**Background**
Builders, farmers and boat owners lift loads by hand with a tackle: two blocks and one fibre rope. We need a triple pulley block with a swivel hook. The same block must serve at the top, hung from a beam or sling, and upside down at the bottom, carrying the load.

**Goals**
- Two blocks, rove with six rope parts, lift 150 kg with a pull of at most 350 N.
- Nothing takes a permanent set at twice the working load.
- The rope's fixed end ties to the block. That point is rated at 490 N and takes twice that without set.
- The hook turns all the way round, and the block lines up with a pull 30° to either side.
- The hook accepts eyes and slings up to 16 mm thick.
- The user can oil the sheaves without taking anything apart.

**Constraints**
- Rope: 10 to 12 mm fibre rope. It may be threaded in by its end, as it stays in the tackle.
- Sheaves: the trade's 3 inch size, 76 mm over the rims.
- Length: at most 270 mm from hook to rope anchorage, since two blocks use up lifting height.
- Mass: at most 2.0 kg, as one person rigs it overhead.
- Use: outdoors in rain and dust, with slow, occasional lifts.
- Volume: 10,000 a year.
- Works cost: at most 15 euros.
- Maker: a lifting-hardware works. The tooling budget is small, so shapes should repeat. Final assembly is at a bench, with hand tools and a small press.

**Design reasoning**

**What the two blocks carry**

The lifted load is 150 × 9.81 = 1,470 N. The upper block also carries the hauling pull, so its hook sees 1,470 + 350 = 1,820 N. That is the working case for both blocks, and 3,640 N is the case without set. The worst sheave has two rope parts of 350 N on it, or 700 N.

Without friction the pull is 1,470 / 6 = 245 N. The target of 350 N therefore allows an efficiency of 70%.

**Layout**

| Question | Chosen | Alternative | Why it loses |
|---|---|---|---|
| Sheave arrangement | Side by side on one axle | One above another | 3 × 76 = 228 mm of sheaves leaves 42 mm of the 270 for hook and anchorage |
| Path from axle to hook | Two narrow straps outside four thin, identical plates | Thick outer plates reaching up to the hook's support | Much the same weight, but two wide blanks and two wide dies |
| Sheave bearings | Iron bore on a greased axle | Ball bearings | Easier pull, but three bought bearings per block, which need sealing from rain and dust |
| Frame joints | Bolts through tube spacers | Rivets | A 65 mm stack is hard to rivet evenly with bench tools |
| Hook retention | Nut locked by a pin | Shank end riveted over | The nut sets the end play, and the pin can be driven out again |

The rope is threaded by its end, so the frame never opens and needs no hinge or latch.

**Three bays that cannot pinch a sheave**

Tube spacers 18 mm long set each bay. The sheave's hub is 17.2 mm wide, leaving 0.8 mm of end play however hard the bolts are tightened. The rim is 16 mm wide, so the hub touches first. The gap beside the rim stays under 2 mm, far too small for a 10 mm rope.

The groove radius is 6.3 mm, 1.05 times that of a 12 mm rope. Between groove and top spacer there is 58 − 32.5 − 5.6 = 19.9 mm for the rope. The plates stand at least 4.2 mm beyond the rims and keep the rope parts apart.

An oil hole runs from the groove's root through the web to a grease ring in the bore. At 700 N the bore carries 700 / (11.9 × 12.6) = 4.7 MPa, which suits slow, greased iron on steel.

**From axle to hook**

If the straps alone support the 11.9 mm axle, its moment at 3,640 N is 1,820 × 31.4 − 1,213 × 19.5 = 33.5 Nm. Over a section modulus of 165 mm³ that is about 200 MPa. A ribbed neck pressed into the far strap stops the axle turning. Its head and a split pin stop it sliding.

Only the straps reach the crosshead. Each carries 1,820 N at twice the load, or 1,820 / ((23 − 12.2) × 2.66) = 63 MPa beside the axle hole. The plates can then be 1.52 mm thick.

The crosshead is a bar with a trunnion at each end. Its bending stress at the bore is 1,820 × 31.4 / 341 = about 170 MPa. The trunnions lie 81 mm above the axle, 13.5 mm above the plates' tops. The bar rocks 44° each way before its lower edge meets them.

**A hook that turns under load**

The hook's 11.8 mm shank turns in the crosshead's 12 mm bore. A round nut bears on a bronze washer, which presses on the crosshead with 1,820 / 88 mm² = 21 MPa. Half a turn of the M10 × 1.25 thread is 0.625 mm, so the end play can be set between 0.8 and about 1.4 mm with the nut's slot in line with the shank's cross hole. A spring pin then locks it.

The hook's seat lies on the shank's axis, so the loaded block hangs plumb.

**Pieces and how they are made**

| Piece | Count | Material | Process and what it asks |
|---|---|---|---|
| Hook | 1 | C45, quenched and tempered | Drop-forged flat, shank turned; one parting plane, draft, round edges |
| Hook nut | 1 | C45 | Cold-formed, slotted, tapped; a simple round blank |
| Crosshead | 1 | C45 | Sawn from flat bar, ends turned; thread reliefs |
| Straps | 2 | S355 | Blanked in one stroke; holes well inside the edge |
| Plates | 4 | S355 | One die for all four; round corners |
| Spacers | 5 + 1 short | S235 | Cut from one stock tube against a stop |
| Becket (rope anchorage) | 1 | S355 | Blanked, bent to a U, tumbled to spare the rope |
| Sheaves | 3 | Cast iron | Sand-cast, bore and groove cut in one chucking; 5° draft, fillets |
| Axle | 1 | C45 | Cold-headed, neck ribbed, cross-drilled, phosphated and oiled |

At 30,000 sheaves a year a casting pattern pays. The recesses it forms also save about 0.4 kg per block over solid wheels, which would break the mass limit. The steel pieces are painted, except the axle. The sheaves are painted with their bores masked.

**What is bought**

- Two M6 × 75 bolts, class 8.8, with self-locking nuts. The lower one holds the becket on its plain shank.
- Two M6 cap nuts for the trunnions. They seat on shoulders 1.1 mm outside the straps and so don't clamp them.
- The bronze washer (10 × 16 × 1), the spring pin (2.5 × 14) and the split pin (2.5 × 22).

**Order of assembly**

1. Grease the shank and washer, join hook and crosshead, set the end play and drive in the lock pin.
2. Press the axle into the far strap and lay the strap down, axle up, with dummy pins in the bolt holes.
3. Stack a plate, greased sheave, two spacers and the next plate.
4. Add the middle sheave, its top spacer, the becket with its short spacer, the crosshead and the third plate.
5. Add the last sheave, two spacers, the last plate and the near strap.
6. Push the bolts through, driving out the dummy pins, and tighten their nuts.
7. Fit the cap nuts with thread lock, then the split pin. Proof load the block.

**Check against the brief**

| Target | Verdict |
|---|---|
| 150 kg at 350 N or less | To be tested: estimated 300 to 330 N oiled; about 380 N with dry bores, which misses |
| No set at twice the load | To be tested: axle 200 MPa and crosshead 170 by calculation; hook estimated at 240 |
| Anchorage, 980 N without set | To be tested: estimated 250 MPa under rope, against a yield of 355 |
| Full swivel, 30° each way | Met: 360° and 44° |
| Eyes up to 16 mm | Met as modelled: mouth 19.6 mm; to be checked again with a latch fitted |
| Oiling without dismantling | Met: through each groove |
| 10 to 12 mm rope | Met: 19.9 mm passage over the sheave, 15 mm inside the becket |
| 76 mm sheaves | Met |
| Length 270 mm | Met: 237 mm |
| Mass 2.0 kg | Estimated 1.8 kg without the latch and deeper bowl; to be weighed with them |
| Outdoor use | To be tested; the bores and axle rely on oil |
| Cost 15 euros | Not costed, nor is the tooling; both must be before release. Served by plain bearings, one plate die, stock tube and standard fasteners |

**Trade-offs I accept**

- The plates are thin and the hook's mouth is small. This saves weight but leaves the plates easier to dent.
- The block has no brake. The user must hold the rope or tie it off.
- The becket is made for rope, as the brief asks. A thin hard pin in its place would raise the stress to an estimated 420 MPa and bend it.

One weakness I don't accept, and I count it as a need missed: the hook has no latch and can come off its sling when slack. Before release it must get a sprung latch that still lets a 16 mm eye in. The bowl is too shallow for one: with a 16 mm eye on the seat, a latch hinged at the neck has only about 2 mm of the hook's point to close against. The 33 mm of spare length allows a deeper bowl. Its depth, the latch's hinge and spring, the mouth with the latch folded back and the hook's stress all have to be worked out.

One more point stays open. The pull depends on oiling: dry bores miss the 350 N, so the sheaves need self-lubricating bushes, unless the buyer sets the target for oiled bores only. I have still to ask.

design.py (build123d, millimetres) builds the pieces and their assembly, and ends with product, the parts list, where each made piece names the folder of its shop programs. Its other words: bodies: what moves as one, the first standing still; joins: how the copies of a body hold; joints: a tree, each at 0 in the pose drawn; holds_by: the pair that keeps a setting, or hand, or load; stops: copies that meet at the end of a range; order: each copy with the way it comes from, and how far; show: about six seconds of the product at work; stands: false if it is held, hung or bolted down; mounted: what a wall, door or bench holds; set: formed after fitting; carries: the load of its use; yearly: how many are made in a year; spec: the ratings, loads, sizes and flows of such a product.

FILE: design.py
"""Triple pulley block with a swivel hook: 76 mm sheaves, 10 to 12 mm fibre rope, 150 kg working load."""
from math import asin, atan2, cos, degrees, hypot, pi, radians, sin, tan

from build123d import *


# Heights from the axle, and the stack along it
TRUNNION_UP, TOP_BOLT_UP, BOTTOM_BOLT_DOWN = 81, 58, 50
BAY = 18
PLATE_T, STRAP_T, BECKET_T = 1.52, 2.66, 1.52  # 16, 12 and 16 gauge
PITCH = BAY + PLATE_T
INSIDE = 1.5 * PITCH + PLATE_T / 2  # from the middle to a strap
OUTSIDE = INSIDE + STRAP_T

# Plates and straps
STRAP_W, PLATE_UP = 23, 67.5
PLATE_CORNERS = [(6, -56, 5), (53.5, -4, 32), (STRAP_W / 2, PLATE_UP, 1.5)]  # x, y and radius, right half
STRAP_CORNERS = [(0, -58.5, 35), (STRAP_W / 2, -55.5, 1.5), (STRAP_W / 2, 89.5, 1.5), (0, 92.5, 35)]
BOLT_HOLE, AXLE_HOLE, TRUNNION_HOLE = 6.4, 12.2, 8.4
FRAME_HOLES = [(TOP_BOLT_UP, BOLT_HOLE), (0, AXLE_HOLE), (-BOTTOM_BOLT_DOWN, BOLT_HOLE)]
STRAP_HOLES = [(TRUNNION_UP, TRUNNION_HOLE), *FRAME_HOLES]

# Becket and spacers
BECKET_W, BECKET_UP, BECKET_DROP, BECKET_CORNER = 13, 7, 26, 2
SPACER_D, SPACER_WALL = 7 / 16 * IN, 2.3  # stock tube
BECKET_SPACER = BAY - 2 * BECKET_T  # clamps the becket's legs to the middle plates

# Sheave
SHEAVE_D, RIM_W, RIM_EDGE = 76, 16, 0.5
GROOVE_R, GROOVE_DEPTH, GROOVE_FLANK = 6.3, 5.5, 25  # 1.05 x the radius of a 12 mm rope
BORE, HUB_D, HUB_W, BORE_EDGE = 12, 24, BAY - 0.8, 0.3
RIM_INSIDE_D, WEB_T, WEB_FILLET, CAST_DRAFT = 56, 7, 3, 5
WEB_HOLES, WEB_HOLE_D, WEB_HOLE_CIRCLE = 6, 9, 40
OIL_HOLE, OIL_SINK, OIL_RING_D, OIL_RING_W = 3, 4, 14, 4  # from the groove's root to a ring of grease in the bore

# Axle and its split pin, ISO 1234 2.5 x 22
AXLE_D, AXLE_OUT, AXLE_CHAMFER = BORE - 0.1, 6.5, 0.5
AXLE_HEAD_D, AXLE_HEAD_H, AXLE_HEAD_EDGE, AXLE_ROOT = 17, 4, 1, 0.4
NECK_D, NECK_L, NECK_LEAD = AXLE_HOLE + 0.1, 2.8, 0.6  # ribbed and pressed into the far strap, so that the axle can't turn
AXLE_SEAT = OUTSIDE + AXLE_ROOT  # from the middle to the head
AXLE_L = AXLE_SEAT + OUTSIDE + AXLE_OUT
PIN_HOLE, PIN_OUT = 2.5, 3  # clear of the strap on the thickest painted stack
PIN_AT = AXLE_SEAT + OUTSIDE + PIN_OUT
PIN_WIRE, PIN_EYE_W, PIN_EYE, PIN_BEND_R = 2.3, 4, 4, 1.2
PIN_STRAIGHT, PIN_BENT, PIN_SPREAD = 10, 11.5, 62

# Tie bolts DIN 931 M6 with lock nuts ISO 7040; cap nuts DIN 1587 M6 on the trunnions
M6, M6_PITCH, M6_TIP, M6_FLATS, BOLT_HEAD_H, NUT_H = 6, 1, 0.6, 10, 4, 5.2
CAP_NUT_H, CAP_HEX_H, CAP_D, CAP_THREAD_L = 12, 4.8, 9.5, 7.2
BOLT_L, BOLT_THREAD_L, LOCK_RING_D, LOCK_RING_END_D, LOCK_RING_H = 75, 18, 9.4, 8, 1.8

# Crosshead, of flat bar
CROSS_W, CROSS_T, CROSS_EDGE = 9 / 8 * IN, 7 / 16 * IN, 1
CROSS_PLAY, NUT_PLAY = 0.6, 1.1  # inside and outside each strap: the nuts seat on shoulders and don't clamp it
CROSS_END, TRUNNION_END = INSIDE - CROSS_PLAY, OUTSIDE + NUT_PLAY
TRUNNION_D, CROSS_BORE, CROSS_SINK = 8, 12, 13.6
STUD_L, STUD_RELIEF_D, STUD_RELIEF_L = 6.6, 4.6, 2
STUD_END = TRUNNION_END + STUD_L

# Hook, a quenched and tempered forging; z = 0 is the collar's underside. Rows: inner edge, outer edge, diameter of the bead
HOOK_ROWS = [
    ((6, 4), (-6, 4), 11.5),
    ((5.5, 9.5), (-7.5, 9), 12.5),
    ((4, 16), (-12, 13), 12),
    ((1, 22), (-18.5, 16.5), 12),
    ((-4, 28), (-25.5, 23), 12),
    ((-9.5, 35), (-30.5, 32), 12),
    ((-11.5, 41.5), (-32, 42.5), 12),
    ((-10.5, 48), (-28.5, 55), 12),
    ((-6, 53), (-18, 67), 12),
    ((0, 55), (0, 73), 12),
    ((5, 53.5), (15.5, 68), 11.5),
    ((8.5, 48.5), (24, 57), 11),
    ((11.5, 43), (25.5, 48), 10),
    ((15, 38), (26, 44), 9.5),
    ((19.5, 34.5), (27, 41.5), 8.5),
    ((24.5, 32.5), (28, 39.5), 7.5),
]
RIB_T, TIP_L = 6, 3.5
LUG, LUG_T, LUG_EDGE, FORGE_DRAFT = [(-1, 22.5), (11, 17), (4, 7), (-1, 7)], 5, 1.5, 7
COLLAR_D, COLLAR_H, COLLAR_CONE = 16, 6.5, 2.5
HOOK_TURNED = 45
SHANK_D, JOURNAL_L, SHANK_ROOT = CROSS_BORE - 0.2, 9, 0.8
THREAD_D, THREAD_PITCH, THREAD_TIP = 10, 1.25, 0.8  # M10 x 1.25
RELIEF_D, RELIEF_R = 8, 1.5  # a round undercut
THREAD_AT = JOURNAL_L + RELIEF_R + (RELIEF_R**2 - (RELIEF_R - (THREAD_D - RELIEF_D) / 2) ** 2) ** 0.5

# Swivel: the slotted nut is set by half turns to 0.8 to 1.4 of end play, and locked by a spring pin ISO 8752 through the shank
SWIVEL_PLAY = 1  # oil that is put under the collar runs down the shank to the washer
HOOK_NUT_D, HOOK_NUT_H, HOOK_NUT_END_D, HOOK_NUT_BELT, HOOK_NUT_EDGE = 16, 8, 13, 3, 0.3
WASHER_BORE, WASHER_T = 10.2, 1
SLOT_W, SLOT_DEPTH, LOCK_PIN_D, LOCK_PIN_L, LOCK_PIN_WALL, LOCK_PIN_SLIT = 2.8, 3.6, 2.5, 14, 0.5, 0.3
NUT_AT = SWIVEL_PLAY + CROSS_T + WASHER_T  # below the collar
LOCK_PIN_AT = NUT_AT + HOOK_NUT_H - SLOT_DEPTH / 2
SHANK_L = LOCK_PIN_AT + LOCK_PIN_D

AXLE_Z = BOTTOM_BOLT_DOWN + BECKET_DROP
TRUNNION_Z = AXLE_Z + TRUNNION_UP
COLLAR_Z = TRUNNION_Z + CROSS_T / 2 + SWIVEL_PLAY
UP, DOWN = (Align.CENTER, Align.CENTER, Align.MIN), (Align.CENTER, Align.CENTER, Align.MAX)


def both_halves(corners):
    return corners + [(-x, y, r) for x, y, r in corners[::-1] if x]


def blanked(corners, holes, thickness):
    """A flat piece with rounded corners and holes on its centre line."""
    with BuildPart() as piece:
        with BuildSketch() as outline:
            Polygon(*[(x, y) for x, y, _ in both_halves(corners)], align=None)
            for x, y, r in both_halves(corners):
                fillet(outline.vertices().sort_by_distance((x, y, 0))[0], r)
            for y, d in holes:
                with Locations((0, y)):
                    Circle(d / 2, mode=Mode.SUBTRACT)
        extrude(amount=thickness / 2, both=True)
    return piece.part


def make_plate():
    return blanked(PLATE_CORNERS, FRAME_HOLES, PLATE_T)


def make_strap():
    return blanked(STRAP_CORNERS, STRAP_HOLES, STRAP_T)


def make_becket():
    """A U of strip; the bolt's axis is y."""
    with BuildPart() as becket:
        with BuildSketch(Plane.YZ):
            with Locations((0, BAY / 2 - BECKET_DROP)):
                SlotCenterPoint((0, BECKET_DROP), (0, 0), BAY)
                SlotCenterPoint((0, BECKET_DROP), (0, 0), BECKET_SPACER, mode=Mode.SUBTRACT)
        extrude(amount=BECKET_W / 2, both=True)
        split(bisect_by=Plane.XY.offset(BECKET_UP), keep=Keep.BOTTOM)
        fillet(becket.edges().filter_by(Axis.Y).group_by(Axis.Z)[-1], BECKET_CORNER)
        with Locations(Plane.XZ):
            Hole(BOLT_HOLE / 2)
    return becket.part


def make_spacer(length=BAY):
    with BuildPart() as spacer:
        Cylinder(SPACER_D / 2, length)
        Hole(SPACER_D / 2 - SPACER_WALL)
    return spacer.part


def make_becket_spacer():
    return make_spacer(BECKET_SPACER)


def groove_points():
    """Radius and half width where the groove's root meets its flank, and at its mouth."""
    flank = radians(GROOVE_FLANK)
    r, z = SHEAVE_D / 2 - GROOVE_DEPTH + GROOVE_R * (1 - sin(flank)), GROOVE_R * cos(flank)
    return (r, z), (SHEAVE_D / 2, z + (SHEAVE_D / 2 - r) * tan(flank))


def sheave_hollows(depth):
    """What the sand forms: a drafted recess in each side, and the holes of the web."""
    lean = depth * tan(radians(CAST_DRAFT))
    hub, rim, floor = HUB_D / 2, RIM_INSIDE_D / 2, WEB_T / 2
    with BuildPart() as hollows:
        with BuildSketch(Plane.XZ) as recess:
            Polygon((hub, floor), (rim, floor), (rim + lean, floor + depth), (hub - lean, floor + depth), align=None)
            fillet(recess.vertices().group_by(Axis.Y)[0], WEB_FILLET)
        revolve(axis=Axis.Z)
        with PolarLocations(WEB_HOLE_CIRCLE / 2, WEB_HOLES):
            Cone(WEB_HOLE_D / 2, WEB_HOLE_D / 2 + WEB_T * tan(radians(CAST_DRAFT)), WEB_T, align=UP)
        mirror(about=Plane.XY)
    return hollows.part


def make_sheave():
    (r, z), mouth = groove_points()
    rim, hollows = SHEAVE_D / 2, sheave_hollows(HUB_W)
    with BuildPart() as sheave:
        with BuildSketch(Plane.XZ) as section:
            with BuildLine():
                Polyline((r, z), mouth, (rim, RIM_W / 2), (WEB_HOLE_CIRCLE / 2, RIM_W / 2), (WEB_HOLE_CIRCLE / 2, HUB_W / 2),
                         (BORE / 2 + BORE_EDGE, HUB_W / 2), (BORE / 2, HUB_W / 2 - BORE_EDGE), (BORE / 2, 0))
                mirror(about=Plane.XZ)
                ThreePointArc((r, z), (rim - GROOVE_DEPTH, 0), (r, -z))
            make_face()
            fillet(section.vertices().group_by(Axis.X)[-1], RIM_EDGE)
        revolve(axis=Axis.Z)
        add(hollows, mode=Mode.SUBTRACT)
        Cylinder(OIL_RING_D / 2, OIL_RING_W, mode=Mode.SUBTRACT)
        with Locations(Plane.ZX.offset(rim - GROOVE_DEPTH + 1)):
            CounterSinkHole(OIL_HOLE / 2, OIL_SINK / 2 + 1, depth=rim - GROOVE_DEPTH, counter_sink_angle=90)
    return sheave.part


def shoulder(piece):
    """The edge where a shank meets its head, on z = 0."""
    return piece.edges().filter_by(GeomType.CIRCLE).filter_by_position(Axis.Z, -0.1, 0.1).sort_by(SortBy.RADIUS)[0]


def make_axle():
    """The head bears on z = 0, the shank points down."""
    with BuildPart() as axle:
        Cylinder(AXLE_HEAD_D / 2, AXLE_HEAD_H, align=UP)
        chamfer(axle.edges().sort_by(Axis.Z)[-1], AXLE_HEAD_EDGE)
        Cylinder(AXLE_D / 2, AXLE_L, align=DOWN)
        chamfer(axle.edges().sort_by(Axis.Z)[0], AXLE_CHAMFER)
        Cylinder(NECK_D / 2, NECK_L, align=DOWN)
        with Locations((0, 0, -NECK_L)):
            Cone(AXLE_D / 2, NECK_D / 2, NECK_LEAD, align=DOWN)
        fillet(shoulder(axle), AXLE_ROOT)
        with Locations(Plane.XZ.shift_origin((0, 0, -PIN_AT))):
            Hole(PIN_HOLE / 2)
    return axle.part


def make_split_pin():
    """Half-round wire, folded to an eye, with one leg bent aside."""
    gap, eye, out, spread = 0.02, PIN_EYE_W / 2, AXLE_D / 2, radians(PIN_SPREAD)
    with BuildPart() as pin:
        with BuildLine(Plane.XZ):
            FilletPolyline((-gap, out + PIN_STRAIGHT), (-gap, -out), (-eye, -out - PIN_EYE), (eye, -out - PIN_EYE), (gap, -out), (gap, out + 1),
                           (PIN_BENT * sin(spread), out + 1 + PIN_BENT * cos(spread)), radius=PIN_BEND_R)
        with BuildSketch(Plane((-gap, 0, out + PIN_STRAIGHT))):
            Circle(PIN_WIRE / 2)
            split(bisect_by=Plane.YZ, keep=Keep.BOTTOM)
        sweep()
    return pin.part


def hexagon(height):
    """An M6 head or nut blank on z = 0, its corners turned off at 30 degrees."""
    flat, corner = M6_FLATS / 2, M6_FLATS / 2 / cos(pi / 6) + 0.1
    drop = (corner - flat) * tan(pi / 6)
    with BuildPart() as blank:
        with BuildSketch():
            RegularPolygon(flat, 6, major_radius=False)
        extrude(amount=height)
        with BuildSketch(Plane.XZ):
            Polygon((0, 0), (flat - 0.1, 0), (corner, drop), (corner, height - drop), (flat - 0.1, height), (0, height), align=None)
        revolve(axis=Axis.Z, mode=Mode.INTERSECT)
    return blank.part


def make_tie_bolt():
    with BuildPart() as bolt:
        add(hexagon(BOLT_HEAD_H))
        Cylinder(M6 / 2, BOLT_L, align=DOWN)
        chamfer(bolt.edges().sort_by(Axis.Z)[0], M6_TIP)
    return bolt.part


def make_tie_nut():
    with BuildPart() as nut:
        add(hexagon(NUT_H))
        with Locations((0, 0, NUT_H)):
            Cone(LOCK_RING_D / 2, LOCK_RING_END_D / 2, LOCK_RING_H, align=UP)
        Hole(M6 / 2)
    return nut.part


def make_trunnion_nut():
    with BuildPart() as nut:
        add(hexagon(CAP_HEX_H))
        Cylinder(CAP_D / 2, CAP_NUT_H - CAP_D / 2, align=UP)
        with Locations((0, 0, CAP_NUT_H - CAP_D / 2)):
            Sphere(CAP_D / 2)
        Cylinder(M6 / 2, CAP_THREAD_L, align=UP, mode=Mode.SUBTRACT)
    return nut.part


def make_crosshead():
    """The trunnions lie along y; the thrust washer bears on the flat underside."""
    neck = TRUNNION_END + STUD_RELIEF_L
    with BuildPart() as crosshead:
        with BuildSketch(Plane.XZ):
            RectangleRounded(CROSS_W, CROSS_T, CROSS_EDGE)
        extrude(amount=CROSS_END, both=True)
        with BuildSketch():
            Polygon((0, 0), (TRUNNION_D / 2, 0), (TRUNNION_D / 2, TRUNNION_END), (STUD_RELIEF_D / 2, TRUNNION_END), (STUD_RELIEF_D / 2, neck),
                    (M6 / 2, neck), (M6 / 2, STUD_END - M6_TIP), (M6 / 2 - M6_TIP, STUD_END), (0, STUD_END), align=None)
            mirror(about=Plane.XZ)
        revolve(axis=Axis.Y)
        with Locations((0, 0, CROSS_T / 2)):
            CounterSinkHole(CROSS_BORE / 2, CROSS_SINK / 2, counter_sink_angle=90)
    return crosshead.part


def hook_section(inner, outer, bead):
    """A round bead at the inner edge, blended into a flat, round-edged rib that runs to the outer edge."""
    a, b = (Vector(x, 0, z) for x, z in (inner, outer))
    r, t, depth = bead / 2, RIB_T / 2, (b - a).length
    plane = Plane(a, x_dir=b - a, z_dir=(b - a).cross(Vector(0, 1, 0)))
    back = []
    for k in range(12):
        u = r + (depth - r) * sin(k * pi / 24)
        of_bead, of_rib = max(r**2 - (u - r) ** 2, 0), t**2 - max(u + t - depth, 0) ** 2
        back.append((u, (of_bead**3 + of_rib**3) ** (1 / 6)))
    with BuildSketch(plane) as section:
        with BuildLine():
            ThreePointArc(back[0], (0, 0), (r, -back[0][1]))
            for way in (1, -1):
                add(Edge.make_spline([(u, way * h) for u, h in back] + [(depth, 0)], parameters=list(range(13))))
        make_face()
    return section.sketch


def hook_body():
    """The hook as forged above its collar; the dies part on y = 0."""
    with BuildPart() as lug:
        with BuildSketch(Plane.XZ) as outline:
            Polygon(*LUG[::-1], align=None)
            fillet(outline.vertices().sort_by(Axis.X)[-1], LUG_EDGE + 0.5)
        extrude(amount=LUG_T / 2, taper=FORGE_DRAFT)
        fillet(lug.faces().sort_by(Axis.Y)[0].edges(), LUG_EDGE)
        mirror(about=Plane.XZ)
    sections = [hook_section(*row) for row in HOOK_ROWS]
    last = sections[-1].face()
    centre, ahead = last.center(), last.normal_at() * -TIP_L
    sections += [Pos(ahead * sin(radians(a))) * scale(last, cos(radians(a)), about=centre) for a in (25, 50, 75)]
    with BuildPart() as body:
        loft([*sections, Vertex(centre + ahead)])
        add(lug.part)
        with BuildSketch(Plane.XZ) as collar:
            Polygon((0, 0), (COLLAR_D / 2, 0), (COLLAR_D / 2, COLLAR_H), (COLLAR_D / 2 - 1.5 * COLLAR_CONE, COLLAR_H + COLLAR_CONE), (0, COLLAR_H + COLLAR_CONE), align=None)
            fillet(collar.vertices().sort_by_distance((COLLAR_D / 2, COLLAR_H, 0))[0], LUG_EDGE)
        revolve(axis=Axis.Z)
    return body.part


def make_hook():
    r, neck, body = THREAD_D / 2, RELIEF_D / 2, hook_body()
    with BuildPart() as hook:
        add(body)
        with BuildSketch(Plane.XZ):
            with BuildLine():
                Polyline((r, -THREAD_AT), (r, THREAD_TIP - SHANK_L), (r - THREAD_TIP, -SHANK_L), (0, -SHANK_L), (0, 0),
                         (SHANK_D / 2, 0), (SHANK_D / 2, -JOURNAL_L), (neck + RELIEF_R, -JOURNAL_L))
                ThreePointArc((neck + RELIEF_R, -JOURNAL_L), (neck, -JOURNAL_L - RELIEF_R), (r, -THREAD_AT))
            make_face()
        revolve(axis=Axis.Z)
        fillet(shoulder(hook), SHANK_ROOT)
        with Locations((0, 0, -LOCK_PIN_AT)):
            Cylinder(LOCK_PIN_D / 2, SHANK_D, rotation=(0, 90, 0), mode=Mode.SUBTRACT)
    return hook.part


def make_hook_nut():
    """The thrust face is z = 0; the far end is rounded, to swing past the top spacer, and slotted for a forked driver and the pin."""
    r, hole, edge = HOOK_NUT_D / 2, THREAD_D / 2, HOOK_NUT_EDGE
    with BuildPart() as nut:
        with BuildSketch(Plane.XZ):
            with BuildLine():
                Polyline((HOOK_NUT_END_D / 2, -HOOK_NUT_H), (hole, -HOOK_NUT_H), (hole, -edge), (hole + edge, 0), (r - edge, 0), (r, -edge), (r, -HOOK_NUT_BELT))
                TangentArc((r, -HOOK_NUT_BELT), (HOOK_NUT_END_D / 2, -HOOK_NUT_H), tangent=(0, -1))
            make_face()
        revolve(axis=Axis.Z)
        with Locations((0, 0, -HOOK_NUT_H)):
            Box(HOOK_NUT_D, SLOT_W, SLOT_DEPTH, align=UP, mode=Mode.SUBTRACT)
    return nut.part


def make_thrust_washer():
    with BuildPart() as washer:
        Cylinder(HOOK_NUT_D / 2, WASHER_T, align=UP)
        Hole(WASHER_BORE / 2)
    return washer.part


def make_lock_pin():
    """A slotted spring pin along x, as fitted."""
    with BuildPart() as pin:
        with BuildSketch(Plane.YZ):
            Circle(LOCK_PIN_D / 2)
            Circle(LOCK_PIN_D / 2 - LOCK_PIN_WALL, mode=Mode.SUBTRACT)
            Rectangle(LOCK_PIN_SLIT, LOCK_PIN_D, align=(Align.CENTER, Align.MAX), mode=Mode.SUBTRACT)
        extrude(amount=LOCK_PIN_L / 2, both=True)
    return pin.part


def on_shank(down):
    """A place on the hook's axis, so far below its collar."""
    return Location((0, 0, COLLAR_Z - down), (0, 0, HOOK_TURNED))


def across(y, z, way=1, turn=0):
    """A place on the middle plane x = 0, with the piece's z along way * y."""
    return Location((0, y, z), (-90 * way, 0, turn))


if __name__ == "__main__":
    plate, strap, sheave, spacer = make_plate(), make_strap(), make_sheave(), make_spacer()
    bolt, tie_nut, nut = make_tie_bolt(), make_tie_nut(), make_trunnion_nut()
    top, bottom = AXLE_Z + TOP_BOLT_UP, AXLE_Z - BOTTOM_BOLT_DOWN
    assembly = Compound(children=[
        on_shank(0) * make_hook(),  # Hook-1
        on_shank(NUT_AT) * make_thrust_washer(),  # Thrust washer-1
        on_shank(NUT_AT) * make_hook_nut(),  # Hook nut-1
        on_shank(LOCK_PIN_AT) * make_lock_pin(),  # Lock pin-1
        Location((0, 0, TRUNNION_Z)) * make_crosshead(),  # Crosshead-1
        *[across(way * TRUNNION_END, TRUNNION_Z, way, 30) * nut for way in (-1, 1)],  # Trunnion nut
        *[across(way * (INSIDE + STRAP_T / 2), AXLE_Z, -1) * strap for way in (-1, 1)],  # Strap
        *[across((i - 1.5) * PITCH, AXLE_Z, -1) * plate for i in range(4)],  # Plate
        *[across(i * PITCH, top) * spacer for i in (-1, 0, 1)],  # Spacer
        *[across(i * PITCH, bottom) * spacer for i in (-1, 1)],  # Spacer
        across(0, bottom) * make_becket_spacer(),  # Becket spacer-1
        Location((0, 0, bottom)) * make_becket(),  # Becket-1
        *[across(-OUTSIDE, z, -1, turn) * bolt for z, turn in ((top, 0), (bottom, 15))],  # Tie bolt
        *[across(OUTSIDE, z) * tie_nut for z in (top, bottom)],  # Tie nut
        *[across(i * PITCH, AXLE_Z, turn=180) * sheave for i in (-1, 0, 1)],  # Sheave
        across(AXLE_SEAT, AXLE_Z) * make_axle(),  # Axle-1
        Location((0, AXLE_SEAT - PIN_AT, AXLE_Z)) * make_split_pin(),  # Split pin-1
    ])

# The crosshead rocks until its rounded lower edge meets the tops of the plates
EDGE_X, EDGE_Z = CROSS_W / 2 - CROSS_EDGE, CROSS_T / 2 - CROSS_EDGE
ROCK = round(degrees(asin((TRUNNION_UP - PLATE_UP - CROSS_EDGE) / hypot(EDGE_X, EDGE_Z)) - atan2(EDGE_Z, EDGE_X)), 1)
WORKING_LOAD, HAULING_PULL = 1470, 350  # the upper block of a tackle carries both
GREEN, RED = "#234a28 paint", "#cf1320 paint"
NEAR, FAR = (0, -1, 0), (0, 1, 0)


def copies(name, count):
    return [f"{name}-{i + 1}" for i in range(count)]


def put(*names, way=NEAR, travel=85):
    return {"put": list(names), "from": list(way), "travel": travel}


product = {
    "name": "Triple pulley block with swivel hook",
    "yearly": 10000,

    "pieces": {
        "Hook": {"folder": "hook", "material": "steel C45", "finish": GREEN,
                 "threads": [{"male": True, "d": THREAD_D, "pitch": THREAD_PITCH, "from": [0, 0, -THREAD_AT], "to": [0, 0, -SHANK_L]}]},
        "Hook nut": {"folder": "hook_nut", "material": "steel C45", "finish": GREEN,
                     "threads": [{"male": False, "d": THREAD_D, "pitch": THREAD_PITCH, "from": [0, 0, 0], "to": [0, 0, -HOOK_NUT_H]}]},
        "Crosshead": {"folder": "crosshead", "material": "steel C45", "finish": GREEN,
                      "threads": [{"male": True, "d": M6, "pitch": M6_PITCH, "from": [0, way * (TRUNNION_END + STUD_RELIEF_L), 0],
                                   "to": [0, way * STUD_END, 0]} for way in (-1, 1)]},
        "Strap": {"folder": "strap", "material": "structural steel S355", "finish": GREEN},
        "Plate": {"folder": "plate", "material": "structural steel S355", "finish": GREEN},
        "Spacer": {"folder": "spacer", "material": "mild steel S235", "finish": GREEN},
        "Becket spacer": {"folder": "becket_spacer", "material": "mild steel S235", "finish": GREEN},
        "Becket": {"folder": "becket", "material": "structural steel S355", "finish": GREEN},
        "Sheave": {"folder": "sheave", "material": "cast iron", "finish": RED},
        "Axle": {"folder": "axle", "material": "steel C45", "finish": "#6b6662 phosphated steel"},
        "Lock pin": {"bought": "spring pin ISO 8752 2.5 x 14", "material": "stainless spring steel 301", "finish": "stainless steel", "grams": 0.4},
        # Bolts and nuts are bought plated, the washer bare; what shows of them gets its green on the assembled block
        "Thrust washer": {"bought": "bronze thrust washer 10 x 16 x 1", "material": "phosphor bronze", "finish": GREEN, "grams": 1},
        "Trunnion nut": {"bought": "DIN1587 M6", "finish": GREEN},  # tight on its shoulder, with thread lock
        "Tie bolt": {"bought": f"hexagon bolt DIN 931 M6 x {BOLT_L}, class 8.8", "material": "bolt steel 23MnB4", "finish": GREEN, "grams": 19,
                     "threads": [{"male": True, "d": M6, "pitch": M6_PITCH, "from": [0, 0, BOLT_THREAD_L - BOLT_L], "to": [0, 0, -BOLT_L]}]},
        "Tie nut": {"bought": "ISO7040 M6", "finish": GREEN},
        "Split pin": {"bought": "split pin ISO 1234 2.5 x 22", "material": "mild steel S235", "finish": "zinc steel", "grams": 1, "set": True},  # soft steel wire
    },
    "bodies": {
        "hook": ["Hook-1", "Hook nut-1", "Lock pin-1", "Thrust washer-1"],
        "crosshead": ["Crosshead-1", *copies("Trunnion nut", 2)],
        "frame": [*copies("Strap", 2), *copies("Plate", 4), *copies("Spacer", 5), "Becket spacer-1", "Becket-1",
                  *copies("Tie bolt", 2), *copies("Tie nut", 2), "Axle-1", "Split pin-1"],
        **{f"sheave {i}": [f"Sheave-{i}"] for i in (1, 2, 3)},
    },
    "joins": [["Lock pin-1", "Hook-1", "press"], ["Axle-1", "Strap-2", "press"]],
    "joints": [
        # The unloaded hook also slides by its end play
        {"name": "swivel", "type": "hinge", "on": "hook", "moves": "crosshead", "at": [0, 0, TRUNNION_Z], "axis": [0, 0, 1]},
        {"name": "rock", "type": "hinge", "on": "crosshead", "moves": "frame", "at": [0, 0, TRUNNION_Z], "axis": [0, 1, 0], "range": [-ROCK, ROCK], "holds_by": "load"},
        *[{"name": f"sheave {i}", "type": "hinge", "on": "frame", "moves": f"sheave {i}", "at": [0, (i - 2) * PITCH, AXLE_Z], "axis": [0, 1, 0]} for i in (1, 2, 3)],
    ],
    "stops": [{"joint": "rock", "at": way * ROCK, "between": ["Crosshead-1", "Plate-2"]} for way in (-1, 1)],
    "order": [
        {"group": "head", "steps": [{"put": ["Hook-1"]}, *[put(name, way=(0, 0, -1), travel=30) for name in ("Crosshead-1", "Thrust washer-1", "Hook nut-1")],
                                    put("Lock pin-1", way=(cos(radians(HOOK_TURNED)), sin(radians(HOOK_TURNED)), 0), travel=20)]},
        {"group": "becket", "steps": [{"put": ["Becket-1"]}, put("Becket spacer-1", way=(0, 0, 1), travel=20)]},
        # The axle is pressed into its strap on an anvil, and the block is stacked on it; two dummy pins hold the spacers until the bolts push them out
        {"put": ["Strap-2"]}, put("Axle-1", way=FAR),
        put("Plate-4"), put("Sheave-3", "Spacer-3", "Spacer-5"), put("Plate-3"),
        put("Sheave-2", "Spacer-2"), put("@becket"), put("@head"), put("Plate-2"),
        put("Sheave-1", "Spacer-1", "Spacer-4"), put("Plate-1"), put("Strap-1", travel=25),
        put("Tie bolt-1", "Tie bolt-2"),
        put("Tie nut-1", "Tie nut-2", "Trunnion nut-2", way=FAR, travel=15),
        put("Trunnion nut-1", travel=15),
        put("Split pin-1", way=(0, 0, -1), travel=30),
    ],
    "show": [
        {"move": {"sheave 1": 360, "sheave 2": 720, "sheave 3": 1080}, "seconds": 2, "steady": True},
        {"move": {"rock": 25}, "seconds": 0.6},
        {"move": {"rock": -25}, "seconds": 0.9},
        {"move": {"rock": 0}, "seconds": 0.6},
        {"move": {"swivel": 360, "sheave 1": 0, "sheave 2": 0, "sheave 3": 0}, "seconds": 2.5},
    ],
    "carries": [{"on": copies("Sheave", 3), "newtons": WORKING_LOAD + HAULING_PULL}],
    "spec": {"size": [92, None, 235], "use": "outdoor", "loads": [{"on": "Becket-1", "newtons": WORKING_LOAD / 3, "way": [0, 0, -1], "at": [0, 0, BECKET_T]}]},
    "stands": False,
    "mounted": ["Hook-1"],  # it hangs in a sling or eye and isn't fastened
}
